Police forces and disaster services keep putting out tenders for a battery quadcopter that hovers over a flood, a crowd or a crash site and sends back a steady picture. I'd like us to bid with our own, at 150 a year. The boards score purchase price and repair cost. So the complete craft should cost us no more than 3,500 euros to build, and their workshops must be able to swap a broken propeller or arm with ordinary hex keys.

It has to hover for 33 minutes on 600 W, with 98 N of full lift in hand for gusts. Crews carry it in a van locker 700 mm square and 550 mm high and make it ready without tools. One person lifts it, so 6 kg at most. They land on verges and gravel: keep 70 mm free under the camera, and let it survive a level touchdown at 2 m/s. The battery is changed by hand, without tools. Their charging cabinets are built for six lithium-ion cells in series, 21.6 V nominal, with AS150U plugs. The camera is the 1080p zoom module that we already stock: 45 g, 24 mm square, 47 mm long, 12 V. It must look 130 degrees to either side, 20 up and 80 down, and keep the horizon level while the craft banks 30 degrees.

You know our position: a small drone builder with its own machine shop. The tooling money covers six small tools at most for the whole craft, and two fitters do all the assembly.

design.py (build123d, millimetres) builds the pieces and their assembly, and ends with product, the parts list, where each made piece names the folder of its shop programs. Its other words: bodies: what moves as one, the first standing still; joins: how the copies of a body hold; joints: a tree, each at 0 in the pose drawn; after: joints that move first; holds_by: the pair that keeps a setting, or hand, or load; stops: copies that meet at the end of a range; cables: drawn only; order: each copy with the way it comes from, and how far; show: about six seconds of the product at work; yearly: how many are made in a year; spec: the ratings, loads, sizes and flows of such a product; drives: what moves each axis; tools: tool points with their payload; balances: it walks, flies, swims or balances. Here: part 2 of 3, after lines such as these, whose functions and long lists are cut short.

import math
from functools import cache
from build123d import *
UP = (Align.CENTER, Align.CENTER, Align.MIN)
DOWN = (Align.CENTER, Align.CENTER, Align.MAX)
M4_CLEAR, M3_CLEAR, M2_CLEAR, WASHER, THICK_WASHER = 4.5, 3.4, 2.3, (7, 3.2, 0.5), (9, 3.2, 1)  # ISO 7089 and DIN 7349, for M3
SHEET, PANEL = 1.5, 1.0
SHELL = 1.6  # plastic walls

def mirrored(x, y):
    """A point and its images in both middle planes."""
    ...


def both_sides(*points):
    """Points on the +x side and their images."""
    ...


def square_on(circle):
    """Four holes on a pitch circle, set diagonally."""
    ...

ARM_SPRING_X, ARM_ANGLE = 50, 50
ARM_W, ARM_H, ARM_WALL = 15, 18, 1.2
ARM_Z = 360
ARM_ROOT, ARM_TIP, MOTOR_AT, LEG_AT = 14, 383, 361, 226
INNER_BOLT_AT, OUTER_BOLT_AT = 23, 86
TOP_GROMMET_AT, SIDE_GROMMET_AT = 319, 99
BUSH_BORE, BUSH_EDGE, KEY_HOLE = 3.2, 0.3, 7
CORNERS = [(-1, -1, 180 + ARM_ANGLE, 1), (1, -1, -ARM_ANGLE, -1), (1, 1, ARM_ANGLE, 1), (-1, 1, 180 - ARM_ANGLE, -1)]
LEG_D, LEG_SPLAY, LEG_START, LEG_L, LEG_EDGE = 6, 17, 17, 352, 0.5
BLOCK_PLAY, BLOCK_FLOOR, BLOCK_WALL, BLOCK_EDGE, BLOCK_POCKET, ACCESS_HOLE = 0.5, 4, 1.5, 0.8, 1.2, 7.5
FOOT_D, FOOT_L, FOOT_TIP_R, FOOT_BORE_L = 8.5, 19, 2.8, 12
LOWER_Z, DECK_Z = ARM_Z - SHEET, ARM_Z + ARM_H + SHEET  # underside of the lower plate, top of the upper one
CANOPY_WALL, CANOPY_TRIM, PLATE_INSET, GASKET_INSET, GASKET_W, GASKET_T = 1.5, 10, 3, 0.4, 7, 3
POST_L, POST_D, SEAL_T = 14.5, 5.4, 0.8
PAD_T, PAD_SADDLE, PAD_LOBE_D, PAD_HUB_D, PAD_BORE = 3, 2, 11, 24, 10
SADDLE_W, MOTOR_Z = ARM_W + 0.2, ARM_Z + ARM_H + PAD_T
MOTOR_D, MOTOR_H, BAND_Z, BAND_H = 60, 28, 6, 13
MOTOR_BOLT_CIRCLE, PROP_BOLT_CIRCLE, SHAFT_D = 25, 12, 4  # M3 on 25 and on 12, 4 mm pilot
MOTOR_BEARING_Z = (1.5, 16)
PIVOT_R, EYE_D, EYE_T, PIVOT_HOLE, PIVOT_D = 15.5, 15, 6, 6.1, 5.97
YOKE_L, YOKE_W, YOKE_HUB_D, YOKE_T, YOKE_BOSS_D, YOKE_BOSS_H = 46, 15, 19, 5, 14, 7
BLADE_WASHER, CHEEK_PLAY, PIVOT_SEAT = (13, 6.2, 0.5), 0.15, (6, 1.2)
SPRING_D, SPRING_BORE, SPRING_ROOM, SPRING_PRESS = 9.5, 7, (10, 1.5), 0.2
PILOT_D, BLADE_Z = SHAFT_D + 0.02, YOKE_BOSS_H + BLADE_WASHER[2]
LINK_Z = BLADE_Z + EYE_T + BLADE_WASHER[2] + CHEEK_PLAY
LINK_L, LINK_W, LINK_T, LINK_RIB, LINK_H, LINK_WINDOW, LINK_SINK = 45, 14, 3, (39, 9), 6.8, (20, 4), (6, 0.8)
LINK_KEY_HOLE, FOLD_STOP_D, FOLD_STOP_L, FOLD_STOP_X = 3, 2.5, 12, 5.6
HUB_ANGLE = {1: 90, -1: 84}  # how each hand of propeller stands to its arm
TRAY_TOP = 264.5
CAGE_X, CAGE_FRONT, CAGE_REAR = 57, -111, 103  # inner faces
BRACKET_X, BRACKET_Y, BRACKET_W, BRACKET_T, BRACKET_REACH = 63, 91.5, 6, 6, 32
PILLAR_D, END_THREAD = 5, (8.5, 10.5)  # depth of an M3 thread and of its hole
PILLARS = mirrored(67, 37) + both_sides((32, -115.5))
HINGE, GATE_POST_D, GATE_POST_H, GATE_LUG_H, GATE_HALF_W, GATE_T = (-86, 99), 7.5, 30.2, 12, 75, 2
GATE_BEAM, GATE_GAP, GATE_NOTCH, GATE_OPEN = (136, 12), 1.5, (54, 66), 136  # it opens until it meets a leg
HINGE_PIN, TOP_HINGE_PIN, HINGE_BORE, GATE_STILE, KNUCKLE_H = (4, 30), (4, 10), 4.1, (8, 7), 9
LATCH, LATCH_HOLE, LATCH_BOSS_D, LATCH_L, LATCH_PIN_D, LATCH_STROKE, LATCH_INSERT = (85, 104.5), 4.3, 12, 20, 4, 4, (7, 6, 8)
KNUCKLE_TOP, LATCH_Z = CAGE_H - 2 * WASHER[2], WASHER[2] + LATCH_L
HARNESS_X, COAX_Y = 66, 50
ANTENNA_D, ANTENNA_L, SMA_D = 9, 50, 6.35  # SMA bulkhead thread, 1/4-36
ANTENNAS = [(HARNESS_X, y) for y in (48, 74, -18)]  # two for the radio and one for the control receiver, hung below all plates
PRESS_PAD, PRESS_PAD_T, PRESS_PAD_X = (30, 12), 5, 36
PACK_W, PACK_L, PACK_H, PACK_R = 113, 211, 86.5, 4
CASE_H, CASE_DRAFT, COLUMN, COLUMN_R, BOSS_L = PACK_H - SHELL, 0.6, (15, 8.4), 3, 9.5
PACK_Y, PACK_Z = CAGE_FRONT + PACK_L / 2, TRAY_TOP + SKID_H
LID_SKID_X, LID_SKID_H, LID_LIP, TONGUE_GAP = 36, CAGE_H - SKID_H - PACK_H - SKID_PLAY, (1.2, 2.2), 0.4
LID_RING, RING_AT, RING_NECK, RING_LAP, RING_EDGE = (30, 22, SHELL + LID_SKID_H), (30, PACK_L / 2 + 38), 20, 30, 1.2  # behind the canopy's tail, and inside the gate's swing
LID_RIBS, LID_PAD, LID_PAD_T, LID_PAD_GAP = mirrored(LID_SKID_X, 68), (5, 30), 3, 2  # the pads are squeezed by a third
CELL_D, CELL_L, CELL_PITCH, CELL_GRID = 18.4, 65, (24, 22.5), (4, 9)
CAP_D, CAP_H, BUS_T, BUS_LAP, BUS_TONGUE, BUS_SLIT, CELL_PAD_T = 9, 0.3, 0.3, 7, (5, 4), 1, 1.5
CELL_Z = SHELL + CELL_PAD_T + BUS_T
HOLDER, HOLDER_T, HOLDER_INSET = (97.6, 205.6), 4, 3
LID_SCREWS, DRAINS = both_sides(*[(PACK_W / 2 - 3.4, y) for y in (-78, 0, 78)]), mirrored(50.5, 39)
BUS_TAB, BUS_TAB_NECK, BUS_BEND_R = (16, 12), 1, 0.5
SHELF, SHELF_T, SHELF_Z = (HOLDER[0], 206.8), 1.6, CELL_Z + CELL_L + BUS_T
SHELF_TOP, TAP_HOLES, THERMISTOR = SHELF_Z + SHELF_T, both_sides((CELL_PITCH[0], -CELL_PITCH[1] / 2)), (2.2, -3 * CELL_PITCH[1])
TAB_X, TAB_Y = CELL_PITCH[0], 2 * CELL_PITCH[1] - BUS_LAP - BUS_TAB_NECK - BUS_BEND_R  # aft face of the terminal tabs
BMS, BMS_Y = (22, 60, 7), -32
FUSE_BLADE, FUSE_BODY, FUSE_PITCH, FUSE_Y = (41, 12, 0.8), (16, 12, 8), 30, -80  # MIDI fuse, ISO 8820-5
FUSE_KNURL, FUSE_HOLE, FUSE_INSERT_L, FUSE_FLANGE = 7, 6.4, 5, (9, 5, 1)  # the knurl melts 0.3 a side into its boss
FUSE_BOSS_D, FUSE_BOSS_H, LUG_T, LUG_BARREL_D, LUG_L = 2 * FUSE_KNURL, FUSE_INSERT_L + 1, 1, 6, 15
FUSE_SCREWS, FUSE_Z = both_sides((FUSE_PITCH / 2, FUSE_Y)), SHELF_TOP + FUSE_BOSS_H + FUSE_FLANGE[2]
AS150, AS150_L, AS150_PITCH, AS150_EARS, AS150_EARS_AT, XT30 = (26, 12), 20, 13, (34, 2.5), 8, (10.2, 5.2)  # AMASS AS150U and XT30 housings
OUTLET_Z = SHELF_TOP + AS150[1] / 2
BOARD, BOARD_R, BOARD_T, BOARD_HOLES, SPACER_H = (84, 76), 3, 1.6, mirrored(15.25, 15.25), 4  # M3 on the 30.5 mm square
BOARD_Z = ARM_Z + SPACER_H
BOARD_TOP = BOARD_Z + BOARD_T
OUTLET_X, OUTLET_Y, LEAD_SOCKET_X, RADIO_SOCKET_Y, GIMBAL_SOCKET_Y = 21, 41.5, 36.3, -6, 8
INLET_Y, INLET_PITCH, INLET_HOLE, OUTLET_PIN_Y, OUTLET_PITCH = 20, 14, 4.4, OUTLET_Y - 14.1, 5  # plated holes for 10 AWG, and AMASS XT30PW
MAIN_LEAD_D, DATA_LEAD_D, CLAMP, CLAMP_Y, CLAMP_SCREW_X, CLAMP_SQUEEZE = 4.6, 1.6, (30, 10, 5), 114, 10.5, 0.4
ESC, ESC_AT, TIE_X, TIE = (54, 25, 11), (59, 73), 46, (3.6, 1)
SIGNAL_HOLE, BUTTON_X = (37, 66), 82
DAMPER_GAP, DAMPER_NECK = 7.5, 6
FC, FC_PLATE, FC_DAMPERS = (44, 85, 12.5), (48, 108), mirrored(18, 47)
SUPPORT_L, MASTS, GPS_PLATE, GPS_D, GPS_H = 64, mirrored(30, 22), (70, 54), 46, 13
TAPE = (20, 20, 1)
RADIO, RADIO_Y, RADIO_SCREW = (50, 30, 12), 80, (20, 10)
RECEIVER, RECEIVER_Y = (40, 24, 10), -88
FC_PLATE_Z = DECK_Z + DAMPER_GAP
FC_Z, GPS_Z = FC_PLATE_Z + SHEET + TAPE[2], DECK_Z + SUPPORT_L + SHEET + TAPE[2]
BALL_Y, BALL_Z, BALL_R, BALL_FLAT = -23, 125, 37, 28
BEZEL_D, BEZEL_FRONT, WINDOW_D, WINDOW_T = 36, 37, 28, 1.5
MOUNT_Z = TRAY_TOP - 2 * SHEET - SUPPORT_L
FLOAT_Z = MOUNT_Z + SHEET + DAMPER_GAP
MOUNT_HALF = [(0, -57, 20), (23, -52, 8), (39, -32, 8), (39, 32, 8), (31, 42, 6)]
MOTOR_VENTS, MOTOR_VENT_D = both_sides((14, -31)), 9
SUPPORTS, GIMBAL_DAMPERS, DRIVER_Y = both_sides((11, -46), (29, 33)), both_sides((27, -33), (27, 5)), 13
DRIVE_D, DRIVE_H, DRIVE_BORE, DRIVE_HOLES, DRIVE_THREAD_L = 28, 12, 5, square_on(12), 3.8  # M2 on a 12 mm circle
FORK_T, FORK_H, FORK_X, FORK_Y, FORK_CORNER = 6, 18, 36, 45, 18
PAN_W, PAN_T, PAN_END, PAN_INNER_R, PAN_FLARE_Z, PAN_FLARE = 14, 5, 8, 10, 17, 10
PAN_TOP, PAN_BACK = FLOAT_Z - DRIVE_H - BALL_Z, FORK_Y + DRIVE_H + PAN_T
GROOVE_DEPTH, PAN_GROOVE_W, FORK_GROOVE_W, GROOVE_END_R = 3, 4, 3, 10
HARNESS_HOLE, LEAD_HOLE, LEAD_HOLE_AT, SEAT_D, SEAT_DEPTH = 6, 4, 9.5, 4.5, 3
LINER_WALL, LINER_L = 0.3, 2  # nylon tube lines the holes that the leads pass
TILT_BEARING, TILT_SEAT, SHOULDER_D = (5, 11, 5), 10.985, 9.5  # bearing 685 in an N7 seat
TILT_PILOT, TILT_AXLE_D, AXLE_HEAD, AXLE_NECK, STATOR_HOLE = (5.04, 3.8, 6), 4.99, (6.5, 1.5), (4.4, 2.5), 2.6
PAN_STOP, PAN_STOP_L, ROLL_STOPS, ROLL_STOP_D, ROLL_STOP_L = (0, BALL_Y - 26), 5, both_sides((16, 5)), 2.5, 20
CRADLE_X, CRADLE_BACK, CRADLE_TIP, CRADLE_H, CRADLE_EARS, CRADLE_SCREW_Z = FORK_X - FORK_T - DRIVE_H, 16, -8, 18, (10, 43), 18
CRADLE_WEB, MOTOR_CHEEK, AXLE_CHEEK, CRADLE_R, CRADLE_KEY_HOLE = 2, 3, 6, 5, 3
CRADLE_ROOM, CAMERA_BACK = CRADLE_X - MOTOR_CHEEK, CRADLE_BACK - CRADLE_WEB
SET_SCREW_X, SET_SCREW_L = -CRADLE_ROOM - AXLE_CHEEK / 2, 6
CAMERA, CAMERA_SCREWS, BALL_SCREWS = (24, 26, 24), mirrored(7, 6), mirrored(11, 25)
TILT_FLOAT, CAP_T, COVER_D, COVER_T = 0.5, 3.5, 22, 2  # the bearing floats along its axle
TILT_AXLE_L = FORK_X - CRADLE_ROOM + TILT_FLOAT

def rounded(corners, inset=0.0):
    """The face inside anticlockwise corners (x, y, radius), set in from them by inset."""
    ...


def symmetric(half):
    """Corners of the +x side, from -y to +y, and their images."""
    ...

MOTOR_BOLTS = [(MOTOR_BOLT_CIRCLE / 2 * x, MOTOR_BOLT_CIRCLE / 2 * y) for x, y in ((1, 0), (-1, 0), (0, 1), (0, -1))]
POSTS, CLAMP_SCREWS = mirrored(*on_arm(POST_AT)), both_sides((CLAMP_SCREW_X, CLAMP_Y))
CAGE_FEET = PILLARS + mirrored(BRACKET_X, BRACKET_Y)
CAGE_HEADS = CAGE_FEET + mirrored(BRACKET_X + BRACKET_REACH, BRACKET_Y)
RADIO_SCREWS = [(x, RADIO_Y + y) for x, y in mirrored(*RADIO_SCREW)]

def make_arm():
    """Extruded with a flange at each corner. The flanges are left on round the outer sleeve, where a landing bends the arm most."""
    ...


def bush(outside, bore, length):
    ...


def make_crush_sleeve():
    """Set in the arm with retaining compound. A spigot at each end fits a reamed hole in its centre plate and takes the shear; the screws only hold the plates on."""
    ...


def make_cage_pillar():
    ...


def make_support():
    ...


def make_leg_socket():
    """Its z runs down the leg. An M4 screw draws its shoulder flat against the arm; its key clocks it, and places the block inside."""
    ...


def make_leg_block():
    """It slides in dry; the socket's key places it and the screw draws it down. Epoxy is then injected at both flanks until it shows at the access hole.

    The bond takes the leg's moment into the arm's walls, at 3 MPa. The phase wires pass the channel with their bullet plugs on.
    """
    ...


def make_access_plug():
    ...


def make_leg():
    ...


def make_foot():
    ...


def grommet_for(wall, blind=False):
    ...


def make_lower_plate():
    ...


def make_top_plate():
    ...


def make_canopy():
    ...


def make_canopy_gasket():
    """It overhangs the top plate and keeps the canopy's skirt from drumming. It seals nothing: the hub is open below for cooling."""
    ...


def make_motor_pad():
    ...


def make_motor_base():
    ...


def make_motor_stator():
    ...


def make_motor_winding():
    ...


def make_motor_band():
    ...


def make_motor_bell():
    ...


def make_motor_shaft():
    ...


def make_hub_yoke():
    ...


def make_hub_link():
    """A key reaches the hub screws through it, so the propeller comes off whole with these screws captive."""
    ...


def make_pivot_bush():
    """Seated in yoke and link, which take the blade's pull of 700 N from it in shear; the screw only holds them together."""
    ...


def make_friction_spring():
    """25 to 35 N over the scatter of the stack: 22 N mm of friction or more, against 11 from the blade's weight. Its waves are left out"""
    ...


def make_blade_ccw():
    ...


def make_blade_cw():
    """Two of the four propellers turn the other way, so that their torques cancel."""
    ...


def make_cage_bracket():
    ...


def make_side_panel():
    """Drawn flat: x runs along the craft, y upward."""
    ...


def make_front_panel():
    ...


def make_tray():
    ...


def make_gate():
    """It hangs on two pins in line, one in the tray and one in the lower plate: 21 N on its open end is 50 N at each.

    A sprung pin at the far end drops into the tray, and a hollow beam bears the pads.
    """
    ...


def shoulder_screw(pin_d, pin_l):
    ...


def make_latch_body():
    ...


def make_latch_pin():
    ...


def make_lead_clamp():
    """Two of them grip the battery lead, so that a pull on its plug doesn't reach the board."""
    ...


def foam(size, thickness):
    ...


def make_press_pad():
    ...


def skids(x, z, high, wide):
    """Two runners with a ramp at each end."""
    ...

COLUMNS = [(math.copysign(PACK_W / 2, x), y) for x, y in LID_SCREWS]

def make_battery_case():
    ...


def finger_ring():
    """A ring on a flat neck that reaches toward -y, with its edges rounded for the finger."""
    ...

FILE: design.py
def make_battery_lid():
    """It carries no wiring and lifts off clear. The battery is drawn out and carried by its two rings, which stand free behind the canopy."""
    (lip_w, lip_h), grip = LID_LIP, finger_ring()
    with BuildPart() as lid:
        with BuildSketch(Plane.XY.offset(CASE_H)):
            RectangleRounded(PACK_W, PACK_L, PACK_R)
            with Locations(*LID_SCREWS):
                Circle(1.6, mode=Mode.SUBTRACT)
        extrude(amount=SHELL)
        chamfer(lid.faces().sort_by(Axis.Z)[-1].outer_wire().edges(), 0.6)
        with BuildSketch(Plane.XY.offset(CASE_H)):  # lip inside the rim
            for inset, mode in ((SHELL + 0.3, Mode.ADD), (SHELL + 0.3 + lip_w, Mode.SUBTRACT)):
                RectangleRounded(PACK_W - 2 * inset, PACK_L - 2 * inset, PACK_R - inset, mode=mode)
            with Locations(*COLUMNS):
                Rectangle(*COLUMN, mode=Mode.SUBTRACT)
        extrude(amount=-lip_h)
        with Locations(*[(x, y, SHELF_TOP + LID_PAD_GAP) for x, y in LID_RIBS]):  # ribs, each with a foot for its pad
            Box(SHELL, LID_PAD[1], CASE_H - SHELF_TOP - LID_PAD_GAP, align=UP)
            Box(*LID_PAD, SHELL, align=UP)
        with Locations((0, PACK_L / 2, CASE_H)):  # tongue that shuts the notch and holds the outlet down
            Box(AS150[0], AS150_EARS_AT, CASE_H - SHELF_TOP - AS150[1] - TONGUE_GAP, align=(Align.CENTER, Align.MAX, Align.MAX))
        add(skids(LID_SKID_X, PACK_H, LID_SKID_H, 3))
        with Locations(*[(x, y, CASE_H) for x, y in both_sides(RING_AT)]):
            add(grip)
    return lid.part


def make_lid_pad():
    """Four of them take up the scatter of the cell block and hold it down with 10 to 30 N, which bows the lid by 0.4 at most."""
    return foam(LID_PAD, LID_PAD_T)


def make_pack_shelf():
    """It insulates the top buses and carries fuse, protection board and outlet, so the block is wired before it is cased."""
    ears_y = PACK_L / 2 - AS150_EARS_AT
    with BuildPart() as shelf:
        with BuildSketch(Plane.XY.offset(SHELF_Z)):
            RectangleRounded(*SHELF, 3)
            with Locations(*both_sides((TAB_X, TAB_Y))):
                SlotOverall(BUS_TAB[0] + 4, 3, mode=Mode.SUBTRACT)
            with Locations(*TAP_HOLES, THERMISTOR):
                Circle(2.5, mode=Mode.SUBTRACT)
        extrude(amount=SHELF_T)
        with Locations(*[(x, y, SHELF_TOP) for x, y in FUSE_SCREWS]):
            Cylinder(FUSE_BOSS_D / 2, FUSE_BOSS_H, align=UP)
            Cylinder(FUSE_HOLE / 2, FUSE_BOSS_H, align=UP, mode=Mode.SUBTRACT)
        with BuildSketch(Plane.XY.offset(SHELF_TOP)):  # cheeks whose grooves take the plug's push and pull from the outlet's ears
            with Locations((0, SHELF[1] / 2)):
                Rectangle(AS150_EARS[0] + 8, AS150_L - 4, align=(Align.CENTER, Align.MAX))
                Rectangle(AS150[0] + 0.4, AS150_L, align=(Align.CENTER, Align.MAX), mode=Mode.SUBTRACT)
            with Locations((0, ears_y)):
                Rectangle(AS150_EARS[0] + 0.4, AS150_EARS[1] + 0.3, mode=Mode.SUBTRACT)
        extrude(amount=AS150[1])
    return shelf.part


def make_fuse_insert():
    """The fuse bears on its flange, so no plastic is in the clamp."""
    return insert(FUSE_HOLE, FUSE_FLANGE[1], FUSE_INSERT_L, FUSE_FLANGE)


def make_fuse():
    with BuildPart() as fuse:
        with BuildSketch():
            RectangleRounded(*FUSE_BLADE[:2], 2)
            with Locations(*both_sides((FUSE_PITCH / 2, 0))):
                Circle(2.7, mode=Mode.SUBTRACT)
        extrude(amount=FUSE_BLADE[2])
        with Locations((0, 0, FUSE_BLADE[2] / 2)):
            Box(*FUSE_BODY)
    return fuse.part


def make_cable_lug():
    with BuildPart() as lug:
        with BuildSketch():
            Circle(5)
            Rectangle(LUG_BARREL_D - 1, LUG_L / 2, align=(Align.CENTER, Align.MIN))
            Circle(2.65, mode=Mode.SUBTRACT)
        extrude(amount=LUG_T)
        with Locations(Plane.XZ.offset(-LUG_L)), Locations((0, LUG_BARREL_D / 2 + 0.1)):
            Cylinder(LUG_BARREL_D / 2, LUG_L - 6, align=UP)
    return lug.part


def make_cell_holder():
    with BuildPart() as holder:
        with BuildSketch():
            RectangleRounded(*HOLDER, 3)
            with GridLocations(*CELL_PITCH, *CELL_GRID):
                Circle(CELL_D / 2 + 0.1, mode=Mode.SUBTRACT)
        extrude(amount=HOLDER_T)
    return holder.part


def bus_plate(columns, rows):
    """Nickel-plated copper, laser-welded to the cells: it conducts too well for resistance welding. A tongue over each cell is pressed flat on it for the weld."""
    wide, root = BUS_TONGUE
    with BuildSketch() as slit:
        for size, mode in ((wide + 2 * BUS_SLIT, Mode.ADD), (wide, Mode.SUBTRACT)):
            Circle(size / 2, mode=mode)
            Rectangle(size, root, align=(Align.CENTER, Align.MIN), mode=mode)
    with BuildPart() as plate:
        with BuildSketch():
            RectangleRounded((columns - 1) * CELL_PITCH[0] + 2 * BUS_LAP, (rows - 1) * CELL_PITCH[1] + 2 * BUS_LAP, 4)
            with GridLocations(*CELL_PITCH, columns, rows):
                add(slit.sketch, mode=Mode.SUBTRACT)
        extrude(amount=BUS_T)
    return plate.part


def make_series_bus():
    return bus_plate(2, 6)


def make_cross_bus():
    return bus_plate(4, 3)


def make_terminal_bus():
    """Its lead is soldered to a tab that stands up through the shelf, away from the cells."""
    edge, outer = -CELL_PITCH[1] - BUS_LAP, BUS_BEND_R + BUS_T
    front = edge - BUS_TAB_NECK - outer
    with BuildPart() as bus:
        add(bus_plate(2, 3))
        with BuildSketch(Plane.YZ):
            add(rounded([(edge, 0, 0), (edge, BUS_T, 0), (front + BUS_T, BUS_T, BUS_BEND_R), (front + BUS_T, BUS_TAB[1], 0), (front, BUS_TAB[1], 0), (front, 0, outer)]))
        extrude(amount=BUS_TAB[0] / 2, both=True)
    return bus.part


def make_cell_pad():
    """Firm foam. It insulates the bottom buses and spreads the cells' weight, and is not squeezed further."""
    return foam((HOLDER[0] - 6, HOLDER[1] - 6), CELL_PAD_T)


def make_cell():
    """An industrial 18650 with a flat top and bare steel ends, made to be welded; a button-top cell bears neither the weld nor the current."""
    with BuildPart() as cell:
        Cylinder(CELL_D / 2, CELL_L - CAP_H, align=UP)
        chamfer(cell.edges().filter_by(GeomType.CIRCLE), 0.45)
        Cylinder(CAP_D / 2, CELL_L, align=UP)
    return cell.part


# ---------------------------------------------------------------- electronics

def xt_section(size, grow=0.0):
    """An XT housing, keyed by two cut corners."""
    with BuildSketch() as section:
        Rectangle(size[0] + 2 * grow, size[1] + 2 * grow)
        chamfer(section.vertices().group_by(Axis.X)[-1], size[1] / 4)
    return section.sketch


def xt_socket(size, length):
    """Its mouth is at y = 0 and faces +y."""
    with BuildPart() as socket:
        with BuildSketch(Plane.XZ):
            add(xt_section(size))
        extrude(amount=length)
        with BuildSketch(Plane.XZ):
            add(xt_section(size, -0.8))
        extrude(amount=length / 2, mode=Mode.SUBTRACT)
    return socket.part


def xt_plug(size, length, nose):
    with BuildPart() as plug:
        with BuildSketch(Plane.XZ):
            add(xt_section(size))
        extrude(amount=-length)
        with BuildSketch(Plane.XZ):
            add(xt_section(size, -0.78))
        extrude(amount=nose)
        chamfer(plug.faces().sort_by(Axis.Y)[0].edges(), size[1] / 16)
    return plug.part


def make_battery_outlet():
    with BuildPart() as outlet:
        add(xt_socket(AS150, AS150_L))
        with BuildSketch(Plane.XZ.offset(AS150_EARS_AT)):
            Rectangle(AS150_EARS[0], AS150[1])
            add(xt_section(AS150, -0.4), mode=Mode.SUBTRACT)
        extrude(amount=AS150_EARS[1] / 2, both=True)
    return outlet.part


def make_power_board():
    with BuildPart() as board:
        with BuildSketch():
            RectangleRounded(*BOARD, BOARD_R)
            with Locations(*BOARD_HOLES):
                Circle(1.6, mode=Mode.SUBTRACT)
            with Locations(*both_sides((INLET_PITCH / 2, INLET_Y))):
                Circle(INLET_HOLE / 2, mode=Mode.SUBTRACT)
            with Locations(*mirrored(OUTLET_X, OUTLET_PIN_Y)), Locations(*both_sides((OUTLET_PITCH / 2, 0))):
                Circle(0.95, mode=Mode.SUBTRACT)
        extrude(amount=BOARD_T)
    return board.part


def cased(size, holes=(), sockets=()):
    """A bought unit in its case, with M3 holes underneath and lead sockets on top."""
    with BuildPart() as case:
        with BuildSketch():
            RectangleRounded(*size[:2], 2.5)
        extrude(amount=size[2])
        chamfer(case.faces().sort_by(Axis.Z)[-1].edges(), 0.6)
        for x, y in holes:
            with Locations((x, y)):
                Cylinder(1.5, 6.5, align=UP, mode=Mode.SUBTRACT)
        for x, y in sockets:
            with Locations((x, y, size[2])):
                Box(4.4, 9, 1, align=DOWN, mode=Mode.SUBTRACT)
    return case.part


FC_SOCKETS = mirrored(15, 34) + mirrored(15, 6) + mirrored(5, 34)


def make_flight_controller():
    return cased(FC, sockets=FC_SOCKETS)


def make_radio():
    return cased(RADIO, mirrored(*RADIO_SCREW), [(0, 0), (8, 0), (-8, 0)])


def make_antenna():
    """It hangs from z = 0, with its thread and the end of its coaxial lead above."""
    with BuildPart() as antenna:
        Cylinder(ANTENNA_D / 2, ANTENNA_L, align=DOWN)
        fillet(antenna.edges().sort_by(Axis.Z)[0], 3.5)
        Cylinder(SMA_D / 2, 6, align=UP)
        Cylinder(1.5, 10, align=UP)
    return antenna.part


def make_satellite_receiver():
    with BuildPart() as puck:
        Cylinder(GPS_D / 2, GPS_H, align=UP)
        fillet(puck.edges().sort_by(Axis.Z)[-1], 5)
    return puck.part


def make_controller_plate():
    with BuildPart() as plate:
        with BuildSketch():
            RectangleRounded(*FC_PLATE, 6)
            with Locations(*FC_DAMPERS):
                Circle(DAMPER_NECK / 2, mode=Mode.SUBTRACT)
            RectangleRounded(32, 24, 5, mode=Mode.SUBTRACT)
        extrude(amount=SHEET)
    return plate.part


def make_antenna_plate():
    """Also the ground plane of the satellite antenna."""
    with BuildPart() as plate:
        with BuildSketch():
            RectangleRounded(*GPS_PLATE, 5)
            with Locations(*MASTS):
                Circle(M3_CLEAR / 2, mode=Mode.SUBTRACT)
        extrude(amount=SHEET)
    return plate.part


def make_cable_tie():
    """Round a speed controller and through the lower plate."""
    wide, high = ESC[1], ESC[2] + SHEET
    with BuildPart() as tie:
        with BuildSketch(Plane.YZ):
            with Locations((0, high / 2)):
                RectangleRounded(wide + 2 * TIE[1], high + 2 * TIE[1], TIE[1])
                Rectangle(wide, high, mode=Mode.SUBTRACT)
        extrude(amount=TIE[0] / 2, both=True)
        with Locations((0, 0, high)):
            Box(5.5, 5, 4, align=UP)
    return tie.part


def make_arming_button():
    with BuildPart() as button:
        for z, d, h in ((-14, 9.5, 14 - SHEET), (-SHEET, 7, 5), (3, 4, 4)):
            with Locations((0, 0, z)):
                Cylinder(d / 2, h, align=UP)
        with Locations((0, 0, -14)):
            Box(6, 0.6, 5, align=DOWN)
    return button.part


def panel_nut(across, thread):
    with BuildPart() as nut:
        with BuildSketch():
            RegularPolygon(across / 2, 6, major_radius=False)
            Circle(thread / 2, mode=Mode.SUBTRACT)
        extrude(amount=2)
    return nut.part


# ---------------------------------------------------------------- gimbal

def make_damper():
    with BuildPart() as damper:
        with BuildSketch(Plane.XZ):
            with BuildLine():
                neck, lip, top = DAMPER_NECK / 2, DAMPER_NECK / 2 + 0.8, DAMPER_GAP + SHEET
                Polyline((lip, DAMPER_GAP), (neck, DAMPER_GAP), (neck, top), (lip, top), (lip - 0.4, top + 1.2), (1.6, top + 1.2),
                         (1.6, -SHEET - 1.2), (lip - 0.4, -SHEET - 1.2), (lip, -SHEET), (neck, -SHEET), (neck, 0), (lip, 0))
                ThreePointArc((lip, 0), (5.5, DAMPER_GAP / 2), (lip, DAMPER_GAP))
            make_face()
        revolve(axis=Axis.Z)
    return damper.part


def make_mount_plate():
    with BuildPart() as plate:
        with BuildSketch():
            add(rounded(symmetric(MOUNT_HALF)))
            with Locations(*SUPPORTS, PAN_STOP):
                Circle(M3_CLEAR / 2, mode=Mode.SUBTRACT)
            with Locations(*GIMBAL_DAMPERS):
                Circle(DAMPER_NECK / 2, mode=Mode.SUBTRACT)
            with Locations((0, BALL_Y)):
                Circle(DRIVE_D / 2 + 2.5, mode=Mode.SUBTRACT)
            with Locations((0, DRIVER_Y + 2)):
                RectangleRounded(38, 36, 5, mode=Mode.SUBTRACT)
        extrude(amount=SHEET)
    return plate.part


def make_damping_plate():
    """Floats on the dampers; the supports pass through it with play and catch it if they tear."""
    with BuildPart() as plate:
        with BuildSketch():
            add(rounded(symmetric(MOUNT_HALF)))
            with Locations(*SUPPORTS, PAN_STOP):
                Circle(PILLAR_D / 2 + 1.5, mode=Mode.SUBTRACT)
            with Locations(*GIMBAL_DAMPERS):
                Circle(DAMPER_NECK / 2, mode=Mode.SUBTRACT)
            with Locations(*MOTOR_VENTS):
                Circle(MOTOR_VENT_D / 2, mode=Mode.SUBTRACT)
            with Locations((0, DRIVER_Y)), Locations(*BOARD_HOLES):
                Circle(M3_CLEAR / 2, mode=Mode.SUBTRACT)
            with Locations((0, BALL_Y)):
                Circle(HARNESS_HOLE / 2, mode=Mode.SUBTRACT)
                with Locations((0, LEAD_HOLE_AT)):
                    Circle(LEAD_HOLE / 2, mode=Mode.SUBTRACT)
                with Locations(*DRIVE_HOLES):
                    Circle(M2_CLEAR / 2, mode=Mode.SUBTRACT)
        extrude(amount=SHEET)
    return plate.part


def make_lead_bush():
    with BuildPart() as liner:
        Cylinder(HARNESS_HOLE / 2 - 0.15, SHEET - 0.1, align=DOWN)
        Cylinder(HARNESS_HOLE / 2 + 0.7, 0.8, align=UP)
        Cylinder(DRIVE_BORE / 2 - 0.2, 2 * SHEET, mode=Mode.SUBTRACT)
    return liner.part


def liner(hole):
    return ring(hole - 0.1, hole - 0.1 - 2 * LINER_WALL, LINER_L)


def make_gimbal_driver():
    """Potted against the weather, but for its corners."""
    with BuildPart() as driver:
        with BuildSketch():
            RectangleRounded(37, 37, 3)
            with Locations(*BOARD_HOLES):
                Circle(1.6, mode=Mode.SUBTRACT)
        extrude(amount=BOARD_T)
        for size in ((22, 37), (37, 22)):
            Box(*size, BOARD_T + 3, align=UP)
    return driver.part


def make_gimbal_stator():
    with BuildPart() as stator:
        Cylinder(DRIVE_D / 2, 3.6, align=UP)
        chamfer(stator.edges().sort_by(Axis.Z)[0], 0.4)
        Cylinder(DRIVE_D / 2 - 2.5, 7.5, align=UP)
        Cylinder(3.5, DRIVE_H, align=UP, mode=Mode.SUBTRACT)
        with Locations(*DRIVE_HOLES):
            Cylinder(1, DRIVE_THREAD_L, align=UP, mode=Mode.SUBTRACT)
    return stator.part


def make_gimbal_rotor():
    with BuildPart() as rotor:
        with Locations((0, 0, DRIVE_H)):
            Cylinder(DRIVE_D / 2, DRIVE_H - 3.9, align=DOWN)
            chamfer(rotor.edges().sort_by(Axis.Z)[-1], 0.4)
        Cylinder(DRIVE_D / 2 - 2.2, 7.8, align=UP, mode=Mode.SUBTRACT)
        with Locations((0, 0, DRIVE_H)):
            Cylinder(3.47, DRIVE_H - 0.4, align=DOWN)
            Cylinder(DRIVE_BORE / 2, DRIVE_H, align=DOWN, mode=Mode.SUBTRACT)
            with Locations(*DRIVE_HOLES):
                Cylinder(1, DRIVE_THREAD_L, align=DOWN, mode=Mode.SUBTRACT)
    return rotor.part


def pan_arm_outline(depth=0.0):
    """Seen from the side: x runs aft, y upward. It deepens from the roll motor to its knee. With depth, the floor of the lead groove."""
    back, top, front = PAN_BACK - depth, PAN_TOP - depth, PAN_BACK - PAN_T
    return rounded([(front, -PAN_END, 0), (back, -PAN_END, 0), (back, top, PAN_INNER_R + PAN_T - depth), (-PAN_END, top, 0),
                    (-PAN_END, PAN_TOP - PAN_T, 0), (front - PAN_FLARE, PAN_TOP - PAN_T, PAN_INNER_R), (front, PAN_FLARE_Z, PAN_INNER_R)])


def make_pan_arm():
    with BuildPart() as arm:
        with BuildSketch(Plane.YZ):
            add(pan_arm_outline())
        extrude(amount=PAN_W / 2, both=True)
        with BuildSketch(Plane.YZ):
            add(pan_arm_outline())
            add(pan_arm_outline(GROOVE_DEPTH), mode=Mode.SUBTRACT)
        extrude(amount=PAN_GROOVE_W / 2, both=True, mode=Mode.SUBTRACT)
        roll_face = Plane.XZ.offset(-PAN_BACK)
        with BuildSketch(Plane.XY.offset(PAN_TOP), roll_face):
            Circle(HARNESS_HOLE / 2)
            with Locations(*DRIVE_HOLES):
                Circle(M2_CLEAR / 2)
        extrude(amount=PAN_T, both=True, mode=Mode.SUBTRACT)
        with BuildSketch(roll_face):
            with Locations((0, LEAD_HOLE_AT)):
                Circle(LEAD_HOLE / 2)
        extrude(amount=PAN_T, mode=Mode.SUBTRACT)
    return arm.part


def make_roll_cover():
    """Hides the leads; the motor's screws pass it and bear on the arm."""
    with BuildPart() as cover:
        with BuildSketch(Plane.XZ.offset(-PAN_BACK - COVER_T)):
            Circle(COVER_D / 2)
            with Locations(*DRIVE_HOLES):
                Circle(SEAT_D / 2, mode=Mode.SUBTRACT)
        extrude(amount=COVER_T + PAN_T - 0.3)
        fillet(cover.faces().sort_by(Axis.Y)[-1].outer_wire().edges(), 1.2)
        with Locations((0, PAN_BACK, -PAN_END - 0.2)):
            Box(PAN_W + 0.4, PAN_T, COVER_D, align=(Align.CENTER, Align.MAX, Align.MIN), mode=Mode.SUBTRACT)
    return cover.part


def fork_corners(inset=0.0):
    """The +x half of the roll fork's outer face, or of a line set in from it."""
    x, y, cut = FORK_X - inset, FORK_Y - inset, FORK_CORNER - inset * (2 - math.sqrt(2))
    radius = FORK_T + 6 - inset
    return [(x, -FORK_H / 2 - 0.5, 0), (x, y - cut, radius), (x - cut, y, radius)]


def fork_outline():
    """It runs a little past the tips, which are rounded from the side."""
    return rounded(symmetric(fork_corners()) + symmetric(fork_corners(FORK_T))[::-1])


def make_roll_fork():
    right, left, back = Plane.YZ.offset(FORK_X), Plane.YZ.offset(-FORK_X), Plane.XZ.offset(FORK_T - FORK_Y)
    with BuildPart() as fork:
        extrude(fork_outline(), amount=FORK_H / 2, both=True)
        with BuildSketch(Plane.YZ):  # round tips
            SlotCenterPoint((FORK_Y, 0), (0, 0), FORK_H)
        extrude(amount=FORK_X + 1, both=True, mode=Mode.INTERSECT)
        with BuildSketch():  # lead groove from the roll axis to the tilt axis, running out at both ends
            add(rounded(symmetric(fork_corners())))
            add(rounded(symmetric(fork_corners(GROOVE_DEPTH))), mode=Mode.SUBTRACT)
            Rectangle(FORK_X, FORK_Y, align=Align.MIN, mode=Mode.INTERSECT)
            with Locations((0, FORK_Y - GROOVE_DEPTH + GROOVE_END_R), (FORK_X - GROOVE_DEPTH + GROOVE_END_R, 0)):
                Circle(GROOVE_END_R)
        extrude(amount=FORK_GROOVE_W / 2, both=True, mode=Mode.SUBTRACT)
        for seat, hole in ((right, STATOR_HOLE), (back, M2_CLEAR)):
            with BuildSketch(seat):
                Circle(HARNESS_HOLE / 2)
                with Locations(*DRIVE_HOLES):
                    Circle(hole / 2)
            extrude(amount=-FORK_T, mode=Mode.SUBTRACT)
            with BuildSketch(seat):
                with Locations(*DRIVE_HOLES):
                    Circle(SEAT_D / 2)
            extrude(amount=-SEAT_DEPTH, mode=Mode.SUBTRACT)
        with BuildSketch(right):
            with Locations((LEAD_HOLE_AT, 0)):
                Circle(LEAD_HOLE / 2)
        extrude(amount=-FORK_T, mode=Mode.SUBTRACT)
        with BuildSketch(back):
            with Locations(*ROLL_STOPS):
                Circle(ROLL_STOP_D / 2)
        extrude(amount=FORK_T, both=True, mode=Mode.SUBTRACT)
        with Locations(left):  # pressed bearing seat with a shoulder for the outer ring
            Cylinder(TILT_SEAT / 2, TILT_BEARING[2], align=UP, mode=Mode.SUBTRACT)
            Cylinder(SHOULDER_D / 2, FORK_T, align=UP, mode=Mode.SUBTRACT)
    return fork.part


def make_side_cap():
    with BuildPart() as cap:
        Cylinder(FORK_H / 2, CAP_T, align=UP)
        fillet(cap.edges().sort_by(Axis.Z)[-1], 1.5)
        Cylinder(4.8, CAP_T - 0.9, align=UP, mode=Mode.SUBTRACT)
    return cap.part


def make_tilt_bush():
    """Pushed half into the cradle and half into the rotor's hollow shaft, it centres one on the other without play, and guides the camera's lead."""
    return bush(*TILT_PILOT)


def make_tilt_axle():
    """It slides through the bearing into the cradle, where a set screw bears on its neck."""
    (head_d, head_h), (neck_d, neck_w) = AXLE_HEAD, AXLE_NECK
    with BuildPart() as axle:
        Cylinder(TILT_AXLE_D / 2, TILT_AXLE_L, align=UP)
        Cylinder(head_d / 2, head_h, align=DOWN)
        chamfer([axle.edges().sort_by(Axis.Z)[end] for end in (0, -1)], BUSH_EDGE)
        with BuildSketch(Plane.XY.offset(TILT_AXLE_L - AXLE_CHEEK / 2)):
            Circle(head_d / 2)
            Circle(neck_d / 2, mode=Mode.SUBTRACT)
        extrude(amount=neck_w / 2, both=True, mode=Mode.SUBTRACT)
    return axle.part


def cradle_outline(ears):
    """Seen from the front, with or without the ears that the ball is screwed to."""
    with BuildSketch() as outline:
        with Locations((CRADLE_X, 0)):
            Rectangle(CRADLE_X + CRADLE_ROOM + AXLE_CHEEK, CRADLE_H, align=(Align.MAX, Align.CENTER))
        if ears:
            RectangleRounded(*CRADLE_EARS, 2)
            fillet(outline.vertices().group_by(SortBy.DISTANCE)[0], CRADLE_R)
    return outline.sketch


def make_camera_cradle():
    """Milled in one piece. Its seat for the rotor and the bore through both cheeks are cut in one set-up."""
    back, motor_side, axle_side = Plane.XZ.offset(-CRADLE_BACK), Plane.YZ.offset(CRADLE_X), Plane.YZ.offset(-CRADLE_ROOM)
    with BuildPart() as cradle:
        extrude(back * cradle_outline(False), amount=CRADLE_BACK - CRADLE_TIP)
        with Locations((0, CAMERA_BACK, 0)):
            Box(2 * CRADLE_ROOM, CAMERA_BACK - CRADLE_TIP, CRADLE_H, align=(Align.CENTER, Align.MAX, Align.CENTER), mode=Mode.SUBTRACT)
        extrude(back * cradle_outline(True), amount=CRADLE_WEB)
        with BuildSketch(back):
            with Locations(*CAMERA_SCREWS, (0, CRADLE_SCREW_Z), (0, -CRADLE_SCREW_Z)):
                Circle(M2_CLEAR / 2)
        extrude(amount=CRADLE_WEB, mode=Mode.SUBTRACT)
        for side, hole, cheek in ((motor_side, M2_CLEAR, MOTOR_CHEEK), (axle_side, CRADLE_KEY_HOLE, AXLE_CHEEK)):  # the rotor's screws, and holes for their key
            with BuildSketch(side):
                Circle(DRIVE_BORE / 2)
                with Locations(*DRIVE_HOLES):
                    Circle(hole / 2)
            extrude(amount=-cheek, mode=Mode.SUBTRACT)
        with Locations(Plane((SET_SCREW_X, 0, 0), z_dir=(0, -1, 0))):
            Cylinder(1.5, -CRADLE_TIP, align=UP, mode=Mode.SUBTRACT)
    return cradle.part


def ball_form(inset):
    """A sphere with a flat at each end of the tilt axis."""
    with BuildPart() as form:
        Sphere(BALL_R - inset, rotation=(0, 90, 0))
        Box(2 * (BALL_FLAT - inset), 2 * BALL_R + 2, 2 * BALL_R + 2, mode=Mode.INTERSECT)
    return form.part


def ball_half(side, bosses):
    """The shell toward side (1 is aft), with bosses (x, z, diameter, y of their ends) that run out to it."""
    with BuildPart() as half:
        add(ball_form(0))
        with BuildPart(mode=Mode.SUBTRACT):
            add(ball_form(SHELL))
            for x, z, d, y in bosses:
                with Locations(Plane((x, y, z), z_dir=(0, side, 0))):
                    Cylinder(d / 2, BALL_R, align=UP, mode=Mode.SUBTRACT)
        split(bisect_by=Plane.XZ, keep=Keep.BOTTOM if side > 0 else Keep.TOP)
        with Locations(Plane.YZ):
            Cylinder(DRIVE_D / 2 + 0.6, BALL_R, align=UP, mode=Mode.SUBTRACT)
            Cylinder(TILT_BEARING[0] / 2 + 0.5, BALL_R, align=DOWN, mode=Mode.SUBTRACT)
    return half.part


def make_ball_rear():
    cradle_bosses = [(0, side * CRADLE_SCREW_Z) for side in (1, -1)]
    with BuildPart() as rear:
        add(ball_half(1, [(x, z, 7, 0) for x, z in BALL_SCREWS] + [(x, z, 6, CRADLE_BACK) for x, z in cradle_bosses]))
        with Locations(Plane.XZ.offset(-3)), Locations(*BALL_SCREWS):
            Cylinder(2.4, BALL_R, align=DOWN, mode=Mode.SUBTRACT)
            Cylinder(1.25, 3, align=UP, mode=Mode.SUBTRACT)
        with Locations(Plane.XZ.offset(-CRADLE_BACK)), Locations(*cradle_bosses):
            Cylinder(0.85, 9, align=DOWN, mode=Mode.SUBTRACT)
    return rear.part


def make_ball_front():
    room = BALL_R - SHELL
    with BuildPart() as front:
        add(ball_half(-1, [(x, z, 5.5, 0) for x, z in BALL_SCREWS]))
        with BuildSketch(Plane.XZ.offset(2)):  # lip that centres the halves
            Circle(room + 0.5)
            Circle(room - 1.3, mode=Mode.SUBTRACT)
            Rectangle(BALL_FLAT, 2 * BALL_R, mode=Mode.INTERSECT)
        extrude(amount=-2)
        with BuildSketch(Plane.XZ):
            Circle(room - 0.3)
            Circle(room - 1.3, mode=Mode.SUBTRACT)
            Rectangle(BALL_FLAT, 2 * BALL_R, mode=Mode.INTERSECT)
        extrude(amount=-1.5)
        with Locations(Plane.XZ.offset(BEZEL_FRONT)):
            Cylinder(BEZEL_D / 2, 6, align=DOWN)
            chamfer(front.edges().group_by(Axis.Y)[0], 1)
            Cylinder(WINDOW_D / 2 + 0.2, WINDOW_T + 0.5, align=DOWN, mode=Mode.SUBTRACT)
            Cylinder(WINDOW_D / 2 - 2, 10, align=DOWN, mode=Mode.SUBTRACT)
        with Locations(Plane.XZ), Locations(*BALL_SCREWS):
            Cylinder(0.85, 8, align=UP, mode=Mode.SUBTRACT)
    return front.part


def make_camera():
    with BuildPart() as camera:
        with BuildSketch(Plane.XZ.offset(-CAMERA_BACK)):
            RectangleRounded(CAMERA[0], CAMERA[2], 2)
        extrude(amount=CAMERA[1])
        with Locations(Plane.XZ):
            Cylinder(11, BEZEL_FRONT - 4, align=UP)
        chamfer(camera.edges().sort_by(Axis.Y)[0], 1)
        with Locations(Plane.XZ.offset(-CAMERA_BACK)), Locations(*CAMERA_SCREWS):
            Cylinder(1, DRIVE_THREAD_L, align=UP, mode=Mode.SUBTRACT)
    return camera.part


# ---------------------------------------------------------------- standard parts

def ring(outside, bore, high):
    with BuildPart() as part:
        Cylinder(outside / 2, high, align=UP)
        if bore:
            Cylinder(bore / 2, high, align=UP, mode=Mode.SUBTRACT)
    return part.part


def screw(d, length, head_d, head_h, edge, key):
    """The head bears on z = 0; edge rounds it, key is the size of its socket."""
    with BuildPart() as part:
        Cylinder(head_d / 2, head_h, align=UP)
        fillet(part.edges().sort_by(Axis.Z)[-1], edge)
        Cylinder(d / 2, length, align=DOWN)
        chamfer(part.edges().sort_by(Axis.Z)[0], d * 0.12)
        with BuildSketch(Plane.XY.offset(head_h)):
            RegularPolygon(key / 2, 6, major_radius=False)
        extrude(amount=-head_h * 0.55, mode=Mode.SUBTRACT)
    return part.part


def cap_screw(d, length):
    return screw(d, length, {2: 3.8, 3: 5.5, 4: 7}[d], d, d / 10, {2: 1.5, 3: 2.5, 4: 3}[d])


def button_screw(length, d=3):
    return screw(d, length, *{3: (5.7, 1.65, 1.4, 2), 5: (9.5, 2.75, 2.3, 3)}[d])


def tapping_screw(d, length):
    return screw(d, length, *{2.2: (4.2, 1.8, 0.8, 1.5), 2.9: (5.5, 2.4, 1.1, 2)}[d])


def hexagon(across, high, collar=0.0):
    """A lock nut, threaded M3."""
    with BuildPart() as part:
        with BuildSketch():
            RegularPolygon(across / 2, 6, major_radius=False)
        extrude(amount=high)
        Cylinder(across / 2 - 0.2, high + collar, align=UP)
        Cylinder(1.5, high + collar, align=UP, mode=Mode.SUBTRACT)
    return part.part


def insert(outside, thread, length, flange=None):
    with BuildPart() as part:
        Cylinder(outside / 2, length, align=DOWN)
        if flange:
            add(ring(*flange))
        Cylinder(thread / 2, length, align=DOWN, mode=Mode.SUBTRACT)
    return part.part

def set_screw(length):
    """M3 with a flat point; its socket is at z = 0."""
    with BuildPart() as part:
        Cylinder(1.5, length, align=DOWN)
        chamfer(part.edges().sort_by(Axis.Z)[0], 0.36)
        with BuildSketch():
            RegularPolygon(0.75, 6, major_radius=False)
        extrude(amount=-2, mode=Mode.SUBTRACT)
    return part.part


def slab(size):
    with BuildPart() as part:
        Box(*size, align=UP)
    return part.part


# ---------------------------------------------------------------- places

FLIP = Rot(180, 0, 0)
TO_RIGHT, TO_LEFT, TO_REAR, TO_FRONT = Rot(0, 90, 0), Rot(0, -90, 0), Rot(-90, 0, 0), Rot(90, 0, 0)  # where a piece's z points
ARMS = [Location((sx * ARM_SPRING_X, 0, ARM_Z), (0, 0, heading)) for sx, _, heading, _ in CORNERS]
HANDS = [hand for *_, hand in CORNERS]
MOTORS = [arm * Pos(MOTOR_AT, 0, MOTOR_Z - ARM_Z) for arm in ARMS]
BELLS = [motor * Rot(0, 0, HUB_ANGLE[hand]) for motor, hand in zip(MOTORS, HANDS)]
HUBS = [bell * Pos(0, 0, MOTOR_H) for bell in BELLS]
PIVOTS = [hub * Rot(0, 0, angle) * Pos(PIVOT_R, 0, 0) for hub in HUBS for angle in (0, 180)]
LEGS = [arm * Pos(LEG_AT, 0, 0) * Rot(0, 180 - LEG_SPLAY, 0) for arm in ARMS]
PACK, BALL = Pos(0, PACK_Y, PACK_Z), Pos(0, BALL_Y, BALL_Z)
# Each gimbal motor has its origin on the stator's face
PAN_DRIVE = Pos(0, BALL_Y, FLOAT_Z) * FLIP
ROLL_DRIVE = BALL * Pos(0, PAN_BACK - PAN_T, 0) * TO_FRONT
TILT_DRIVE = BALL * Pos(FORK_X - FORK_T, 0, 0) * TO_LEFT
OUTLETS = [Location((sx * OUTLET_X, sy * OUTLET_Y, BOARD_TOP + XT30[1] / 2), (0, 0, 90 - 90 * sy)) for sx, sy, _, _ in CORNERS]
PACK_OUTLET, LEAD_Z = PACK * Pos(0, PACK_L / 2, OUTLET_Z), ARM_Z + CLAMP[2]
# Six groups of six cells in series, up one side and back down the other; True: plus on top
CELLS = [(column, row, (row // 3 + column // 2) % 2 == 1) for column in range(CELL_GRID[0]) for row in range(CELL_GRID[1])]
# Each bus: its name, whether it lies on top, and the columns and rows that it joins
BUSES = [("Series bus-1", False, (0, 1), range(3, 9)), ("Series bus-2", True, (0, 1), range(6)), ("Series bus-3", True, (2, 3), range(6)),
         ("Series bus-4", False, (2, 3), range(3, 9)), ("Cross bus-1", False, range(4), range(3)),
         ("Terminal bus-1", True, (0, 1), range(6, 9)), ("Terminal bus-2", True, (2, 3), range(6, 9))]


def at(points, z, turn=Rot(0, 0, 0)):
    return [Pos(x, y, z) * turn for x, y in points]


def in_pack(columns, rows, z):
    """The middle of these cells."""
    column, row = sum(columns) / len(columns), sum(rows) / len(rows)
    return PACK * Pos((column - (CELL_GRID[0] - 1) / 2) * CELL_PITCH[0], (row - (CELL_GRID[1] - 1) / 2) * CELL_PITCH[1], z)


def copies(piece, places):
    return [place * piece for place in places]


if __name__ == "__main__":
    buses = [in_pack(columns, rows, CELL_Z + CELL_L if on_top else CELL_Z - BUS_T) for _, on_top, columns, rows in BUSES]
    cells = [in_pack([column], [row], CELL_Z) if plus_up else in_pack([column], [row], CELL_Z + CELL_L) * FLIP for column, row, plus_up in CELLS]
    drives = [PAN_DRIVE, ROLL_DRIVE, TILT_DRIVE]
    motor_bearings = [motor * Pos(0, 0, z) for motor in MOTORS for z in MOTOR_BEARING_Z]
    blade_seats = [pivot * Pos(0, 0, BLADE_Z) for pivot in PIVOTS]
    driver_holes = [(x, DRIVER_Y + y) for x, y in BOARD_HOLES]
    driver_z = FLOAT_Z + SHEET + SPACER_H
    tilt_seat = BALL * Pos(-FORK_X, 0, 0) * TO_RIGHT
    arm_bolts = [arm * Pos(along, 0, 0) for arm in ARMS for along in (INNER_BOLT_AT, OUTER_BOLT_AT)]
    leg_seats = [arm * Pos(LEG_AT, 0, 0) for arm in ARMS]
    side_slots = [[arm * Pos(SIDE_GROMMET_AT, side * ARM_W / 2, ARM_H / 2) * Rot(-90 * side, 0, 0) for side in (hand, -hand)] for arm, hand in zip(ARMS, HANDS)]
    lead_slots = at(mirrored(*SIGNAL_HOLE), DECK_Z) + [Pos(HARNESS_X, y, z) for y, z in ((0, ARM_Z), (0, TRAY_TOP), (COAX_Y, DECK_Z), (COAX_Y, ARM_Z))]
    fuse_seats = [PACK * place for place in at(FUSE_SCREWS, FUSE_Z)]
    hinges, latch = [Pos(*HINGE, TRAY_TOP), Pos(*HINGE, LOWER_Z) * FLIP], Pos(*LATCH, TRAY_TOP + LATCH_Z)
    assembly = Compound(children=[
        Pos(0, 0, LOWER_Z) * make_lower_plate(),  # Lower plate-1
        Pos(0, 0, DECK_Z - SHEET) * make_top_plate(),  # Top plate-1
        Pos(0, 0, 0) * make_canopy(),  # Canopy-1
        Pos(0, 0, DECK_Z) * make_canopy_gasket(),  # Canopy gasket-1
        *copies(button_screw(6), at(POSTS, DECK_Z + POST_L + CANOPY_WALL + SEAL_T - 0.1)),  # Canopy screw
        *copies(ring(6, 3, SEAL_T), at(POSTS, DECK_Z + POST_L + CANOPY_WALL)),  # Sealing washer
        *copies(ring(POST_D, 3, POST_L + SHEET), at(POSTS, DECK_Z - SHEET)),  # Canopy post
        *copies(make_arm(), ARMS),  # Arm
        *copies(make_crush_sleeve(), [bolt * Pos(0, 0, ARM_WALL) for bolt in arm_bolts]),  # Crush sleeve
        *copies(cap_screw(3, 8), [bolt * Pos(0, 0, -SHEET - THICK_WASHER[2]) * FLIP for bolt in arm_bolts]),  # Arm bolt
        *copies(ring(*THICK_WASHER), [bolt * Pos(0, 0, -SHEET) * FLIP for bolt in arm_bolts]),  # Arm washer
        *copies(button_screw(8), [bolt * Pos(0, 0, ARM_H + SHEET + THICK_WASHER[2]) for bolt in arm_bolts]),  # Deck screw
        *copies(ring(*THICK_WASHER), [bolt * Pos(0, 0, ARM_H + SHEET) for bolt in arm_bolts]),  # Deck washer
        *copies(grommet_for(ARM_WALL), [place for arm, (used, _) in zip(ARMS, side_slots) for place in (arm * Pos(TOP_GROMMET_AT, 0, ARM_H), used)]),  # Grommet
        *copies(grommet_for(ARM_WALL, blind=True), [spare for _, spare in side_slots]),  # Blind grommet
        *copies(grommet_for(SHEET), [place * Rot(0, 0, 90) for place in lead_slots]),  # Plate grommet
        *copies(make_leg_socket(), LEGS),  # Leg socket
        *copies(make_leg_block(), [seat * Pos(0, 0, ARM_WALL) for seat in leg_seats]),  # Leg block
        *copies(cap_screw(4, 12), [seat * Pos(0, 0, ARM_WALL + BLOCK_FLOOR) for seat in leg_seats]),  # Leg screw
        *copies(make_access_plug(), [seat * Pos(0, 0, ARM_H) for seat in leg_seats]),  # Access plug
        *copies(make_leg(), [leg * Pos(0, 0, LEG_START) for leg in LEGS]),  # Leg
        *copies(make_foot(), [leg * Pos(0, 0, LEG_START + LEG_L - FOOT_BORE_L) for leg in LEGS]),  # Foot
        *copies(make_motor_pad(), [motor * Pos(0, 0, -PAD_T) for motor in MOTORS]),  # Motor pad
        *copies(button_screw(8), [motor * Pos(x, y, -PAD_T - ARM_WALL) * FLIP for motor in MOTORS for x, y in MOTOR_BOLTS[:2]]),  # Motor screw
        *copies(button_screw(10), [motor * Pos(x, y, -PAD_T - PAD_SADDLE) * FLIP for motor in MOTORS for x, y in MOTOR_BOLTS[2:]]),  # Pad screw
        *copies(make_motor_base(), MOTORS),  # Motor base
        *copies(make_motor_stator(), MOTORS),  # Motor stator
        *copies(make_motor_winding(), MOTORS),  # Motor winding
        *copies(ring(9, 5.7, 4), motor_bearings),  # Motor outer ring
        *copies(ring(5.6, SHAFT_D, 4), motor_bearings),  # Motor inner ring
        *copies(make_motor_shaft(), MOTORS),  # Motor shaft
        *copies(make_motor_bell(), BELLS),  # Motor bell
        *copies(make_motor_band(), MOTORS),  # Motor magnet ring
        *copies(make_hub_yoke(), HUBS),  # Hub yoke
        *copies(button_screw(10), [hub * place for hub in HUBS for place in at(square_on(PROP_BOLT_CIRCLE), YOKE_T)]),  # Hub screw
        *copies(ring(FOLD_STOP_D, 1.5, FOLD_STOP_L), [pivot * Pos(FOLD_STOP_X - PIVOT_R, 0, 0.5) for pivot in PIVOTS]),  # Fold stop
        *copies(make_pivot_bush(), [pivot * Pos(0, 0, YOKE_BOSS_H - PIVOT_SEAT[1]) for pivot in PIVOTS]),  # Pivot bush
        *copies(ring(*BLADE_WASHER), [pivot * Pos(0, 0, z) for pivot in PIVOTS for z in (YOKE_BOSS_H, BLADE_Z + EYE_T)]),  # Blade washer
        *copies(make_blade_ccw(), blade_seats[0:2] + blade_seats[4:6]),  # Blade CCW
        *copies(make_blade_cw(), blade_seats[2:4] + blade_seats[6:8]),  # Blade CW
        *copies(make_friction_spring(), [pivot * Pos(0, 0, LINK_Z + SPRING_ROOM[1]) for pivot in PIVOTS]),  # Friction spring
        *copies(make_hub_link(), [hub * Pos(0, 0, LINK_Z) for hub in HUBS]),  # Hub link
        *copies(cap_screw(3, 20), [pivot * Pos(0, 0, LINK_Z + LINK_H - LINK_SINK[1]) for pivot in PIVOTS]),  # Pivot screw
        *copies(make_cage_bracket(), [Location((sx * BRACKET_X, sy * BRACKET_Y, TRAY_TOP), (0, 0, 90 - 90 * sx)) * TO_FRONT for sx, sy, _, _ in CORNERS]),  # Cage bracket
        *copies(make_cage_pillar(), at(PILLARS, TRAY_TOP)),  # Cage pillar
        *copies(button_screw(6), at(CAGE_HEADS, ARM_Z)),  # Cage screw
        *copies(make_side_panel(), [Plane.YZ.shift_origin((0, 0, TRAY_TOP)).offset(x).location for x in (CAGE_X, -CAGE_X - PANEL)]),  # Side panel
        Pos(0, CAGE_FRONT, TRAY_TOP) * TO_FRONT * make_front_panel(),  # Front panel-1
        Pos(0, 0, TRAY_TOP - SHEET) * make_tray(),  # Tray-1
        *copies(button_screw(6), at(CAGE_FEET, TRAY_TOP - SHEET, FLIP)),  # Tray screw
        *copies(make_antenna(), at(ANTENNAS, TRAY_TOP - SHEET)),  # Antenna
        *copies(panel_nut(8, SMA_D), at(ANTENNAS, TRAY_TOP)),  # Antenna nut
        Pos(0, 0, TRAY_TOP) * make_gate(),  # Gate-1
        *copies(make_press_pad(), [Pos(side * PRESS_PAD_X, CAGE_REAR, TRAY_TOP + (GATE_GAP + GATE_POST_H) / 2) * TO_FRONT for side in (1, -1)]),  # Press pad
        *copies(ring(*WASHER), hinges),  # Hinge washer
        hinges[0] * Pos(0, 0, WASHER[2]) * shoulder_screw(*HINGE_PIN),  # Hinge screw-1
        hinges[1] * Pos(0, 0, WASHER[2]) * shoulder_screw(*TOP_HINGE_PIN),  # Top hinge screw-1
        *copies(hexagon(5.5, 2.4, 1.6), [hinge * Pos(0, 0, -SHEET) * FLIP for hinge in hinges]),  # Hinge nut
        latch * insert(*LATCH_INSERT),  # Gate insert-1
        latch * make_latch_body(),  # Latch body-1
        latch * make_latch_pin(),  # Latch pin-1
        *copies(make_lead_clamp(), [Pos(0, CLAMP_Y, LEAD_Z), Pos(0, CLAMP_Y, LEAD_Z) * FLIP]),  # Lead clamp
        *copies(button_screw(16), at(CLAMP_SCREWS, LOWER_Z, FLIP)),  # Clamp screw
        *copies(hexagon(5.5, 2.4, 1.6), at(CLAMP_SCREWS, LEAD_Z + CLAMP[2])),  # Clamp nut
        PACK * make_battery_case(),  # Battery case-1
        PACK * make_battery_lid(),  # Battery lid-1
        *copies(tapping_screw(2.9, 9.5), [PACK * place for place in at(LID_SCREWS, PACK_H)]),  # Lid screw
        *copies(make_lid_pad(), [PACK * place for place in at(LID_RIBS, SHELF_TOP + LID_PAD_GAP, FLIP)]),  # Lid pad
        PACK * Pos(0, 0, SHELL) * make_cell_pad(),  # Cell pad-1
        *copies(make_cell(), cells),  # Cell
        *copies(ring(CELL_D - 0.9, CAP_D + 0.4, CAP_H - 0.05), [cell * Pos(0, 0, CELL_L - CAP_H) for cell in cells]),  # Insulating ring
        *copies(make_cell_holder(), [PACK * Pos(0, 0, CELL_Z + z) for z in (HOLDER_INSET, CELL_L - HOLDER_INSET - HOLDER_T)]),  # Cell holder
        *copies(make_series_bus(), buses[:4]),  # Series bus
        buses[4] * make_cross_bus(),  # Cross bus-1
        *copies(make_terminal_bus(), buses[5:]),  # Terminal bus
        PACK * make_pack_shelf(),  # Pack shelf-1
        PACK * Pos(0, BMS_Y, SHELF_TOP) * cased(BMS),  # Battery protection-1
        PACK_OUTLET * make_battery_outlet(),  # Battery outlet-1
        *copies(make_fuse_insert(), [seat * Pos(0, 0, -FUSE_FLANGE[2]) for seat in fuse_seats]),  # Fuse insert
        PACK * Pos(0, FUSE_Y, FUSE_Z) * make_fuse(),  # Fuse-1
        *copies(make_cable_lug(), [seat * Pos(0, 0, FUSE_BLADE[2]) for seat in fuse_seats]),  # Cable lug
        *copies(button_screw(8, 5), [seat * Pos(0, 0, FUSE_BLADE[2] + LUG_T) for seat in fuse_seats]),  # Lug screw
        PACK_OUTLET * xt_plug(AS150, AS150_L, 9.5),  # Battery plug-1
        Pos(0, 0, BOARD_Z) * make_power_board(),  # Power board-1
        *copies(xt_socket(XT30, 10), OUTLETS),  # Board outlet
        *copies(xt_plug(XT30, 8, 4.5), OUTLETS),  # Controller plug
        *copies(ring(6, BUSH_BORE, SPACER_H), at(BOARD_HOLES, ARM_Z) + at(driver_holes, driver_z - SPACER_H)),  # Board spacer
        *copies(button_screw(12), at(BOARD_HOLES, LOWER_Z, FLIP) + at(driver_holes, FLOAT_Z, FLIP)),  # Board screw
        *copies(hexagon(5.5, 2.4, 1.6), at(BOARD_HOLES, BOARD_TOP) + at(driver_holes, driver_z + BOARD_T)),  # Board nut
        *copies(cased(ESC), [Pos(sx * ESC_AT[0], sy * ESC_AT[1], ARM_Z) for sx, sy, _, _ in CORNERS]),  # Speed controller
        *copies(make_cable_tie(), [Pos(sx * TIE_X, sy * ESC_AT[1], LOWER_Z) for sx, sy, _, _ in CORNERS]),  # Cable tie
        Pos(BUTTON_X, 0, LOWER_Z) * FLIP * make_arming_button(),  # Arming button-1
        Pos(BUTTON_X, 0, LOWER_Z) * FLIP * panel_nut(10, 7),  # Button nut-1
        *copies(make_damper(), at(FC_DAMPERS, DECK_Z) + at(GIMBAL_DAMPERS, MOUNT_Z + SHEET)),  # Damper
        Pos(0, 0, FC_PLATE_Z) * make_controller_plate(),  # Controller plate-1
        Pos(0, 0, FC_Z) * make_flight_controller(),  # Flight controller-1
        *copies(slab(TAPE), at([(0, 27), (0, -27)], FC_Z - TAPE[2]) + [Pos(0, 0, GPS_Z - TAPE[2]), Pos(0, RECEIVER_Y, DECK_Z)]),  # Mounting tape
        *copies(make_support(), at(MASTS, DECK_Z) + at(SUPPORTS, MOUNT_Z + SHEET)),  # Support
        *copies(button_screw(6), at(MASTS, DECK_Z - SHEET, FLIP) + at(MASTS, GPS_Z - TAPE[2]) + at(SUPPORTS, MOUNT_Z, FLIP) + at(SUPPORTS, TRAY_TOP)),  # Support screw
        Pos(0, 0, DECK_Z + SUPPORT_L) * make_antenna_plate(),  # Antenna plate-1
        Pos(0, 0, GPS_Z) * make_satellite_receiver(),  # Satellite receiver-1
        Pos(0, RADIO_Y, DECK_Z) * make_radio(),  # Radio-1
        *copies(button_screw(6), at(RADIO_SCREWS, DECK_Z - SHEET, FLIP)),  # Radio screw
        Pos(0, RECEIVER_Y, DECK_Z + TAPE[2]) * cased(RECEIVER, sockets=[(0, 0)]),  # Control receiver-1
        Pos(0, 0, MOUNT_Z) * make_mount_plate(),  # Mount plate-1
        Pos(*PAN_STOP, MOUNT_Z - PAN_STOP_L) * ring(6, BUSH_BORE, PAN_STOP_L),  # Pan stop-1
        Pos(*PAN_STOP, MOUNT_Z - PAN_STOP_L) * FLIP * button_screw(12),  # Stop screw-1
        Pos(*PAN_STOP, MOUNT_Z + SHEET) * hexagon(5.5, 2.4, 1.6),  # Stop nut-1
        Pos(0, 0, FLOAT_Z) * make_damping_plate(),  # Damping plate-1
        Pos(0, DRIVER_Y, driver_z) * make_gimbal_driver(),  # Gimbal driver-1
        PAN_DRIVE * Pos(0, 0, -SHEET) * FLIP * make_lead_bush(),  # Lead bush-1
        *copies(liner(HARNESS_HOLE), [drive * FLIP for drive in drives[1:]]),  # Axis liner
        *copies(liner(LEAD_HOLE), [drive * Pos(0, y, 0) * FLIP for drive, y in zip(drives, (-LEAD_HOLE_AT, LEAD_HOLE_AT, LEAD_HOLE_AT))]),  # Lead liner
        *copies(make_gimbal_stator(), drives),  # Gimbal stator
        *copies(make_gimbal_rotor(), drives),  # Gimbal rotor
        *copies(cap_screw(2, 4), [PAN_DRIVE * place for place in at(DRIVE_HOLES, -SHEET, FLIP)]),  # Drive screw
        BALL * make_pan_arm(),  # Pan arm-1
        *copies(cap_screw(2, 8), [PAN_DRIVE * place for place in at(DRIVE_HOLES, DRIVE_H + PAN_T)] + [ROLL_DRIVE * place for place in at(DRIVE_HOLES, -PAN_T, FLIP)]),  # Pan screw
        BALL * make_roll_cover(),  # Roll cover-1
        BALL * make_roll_fork(),  # Roll fork-1
        *copies(ring(ROLL_STOP_D, 1.5, ROLL_STOP_L), [BALL * Pos(x, FORK_Y - FORK_T, z) * TO_REAR for x, z in ROLL_STOPS]),  # Roll stop
        *copies(cap_screw(2, 6), [ROLL_DRIVE * place for place in at(DRIVE_HOLES, DRIVE_H + FORK_T - SEAT_DEPTH)] + [TILT_DRIVE * place for place in at(DRIVE_HOLES, SEAT_DEPTH - FORK_T, FLIP)]),  # Fork screw
        tilt_seat * ring(TILT_BEARING[1], 7, TILT_BEARING[2]),  # Tilt outer ring-1
        tilt_seat * ring(6.9, TILT_BEARING[0], TILT_BEARING[2]),  # Tilt inner ring-1
        BALL * Pos(CRADLE_ROOM, 0, 0) * TO_RIGHT * make_tilt_bush(),  # Tilt bush-1
        tilt_seat * Pos(0, 0, -TILT_FLOAT) * make_tilt_axle(),  # Tilt axle-1
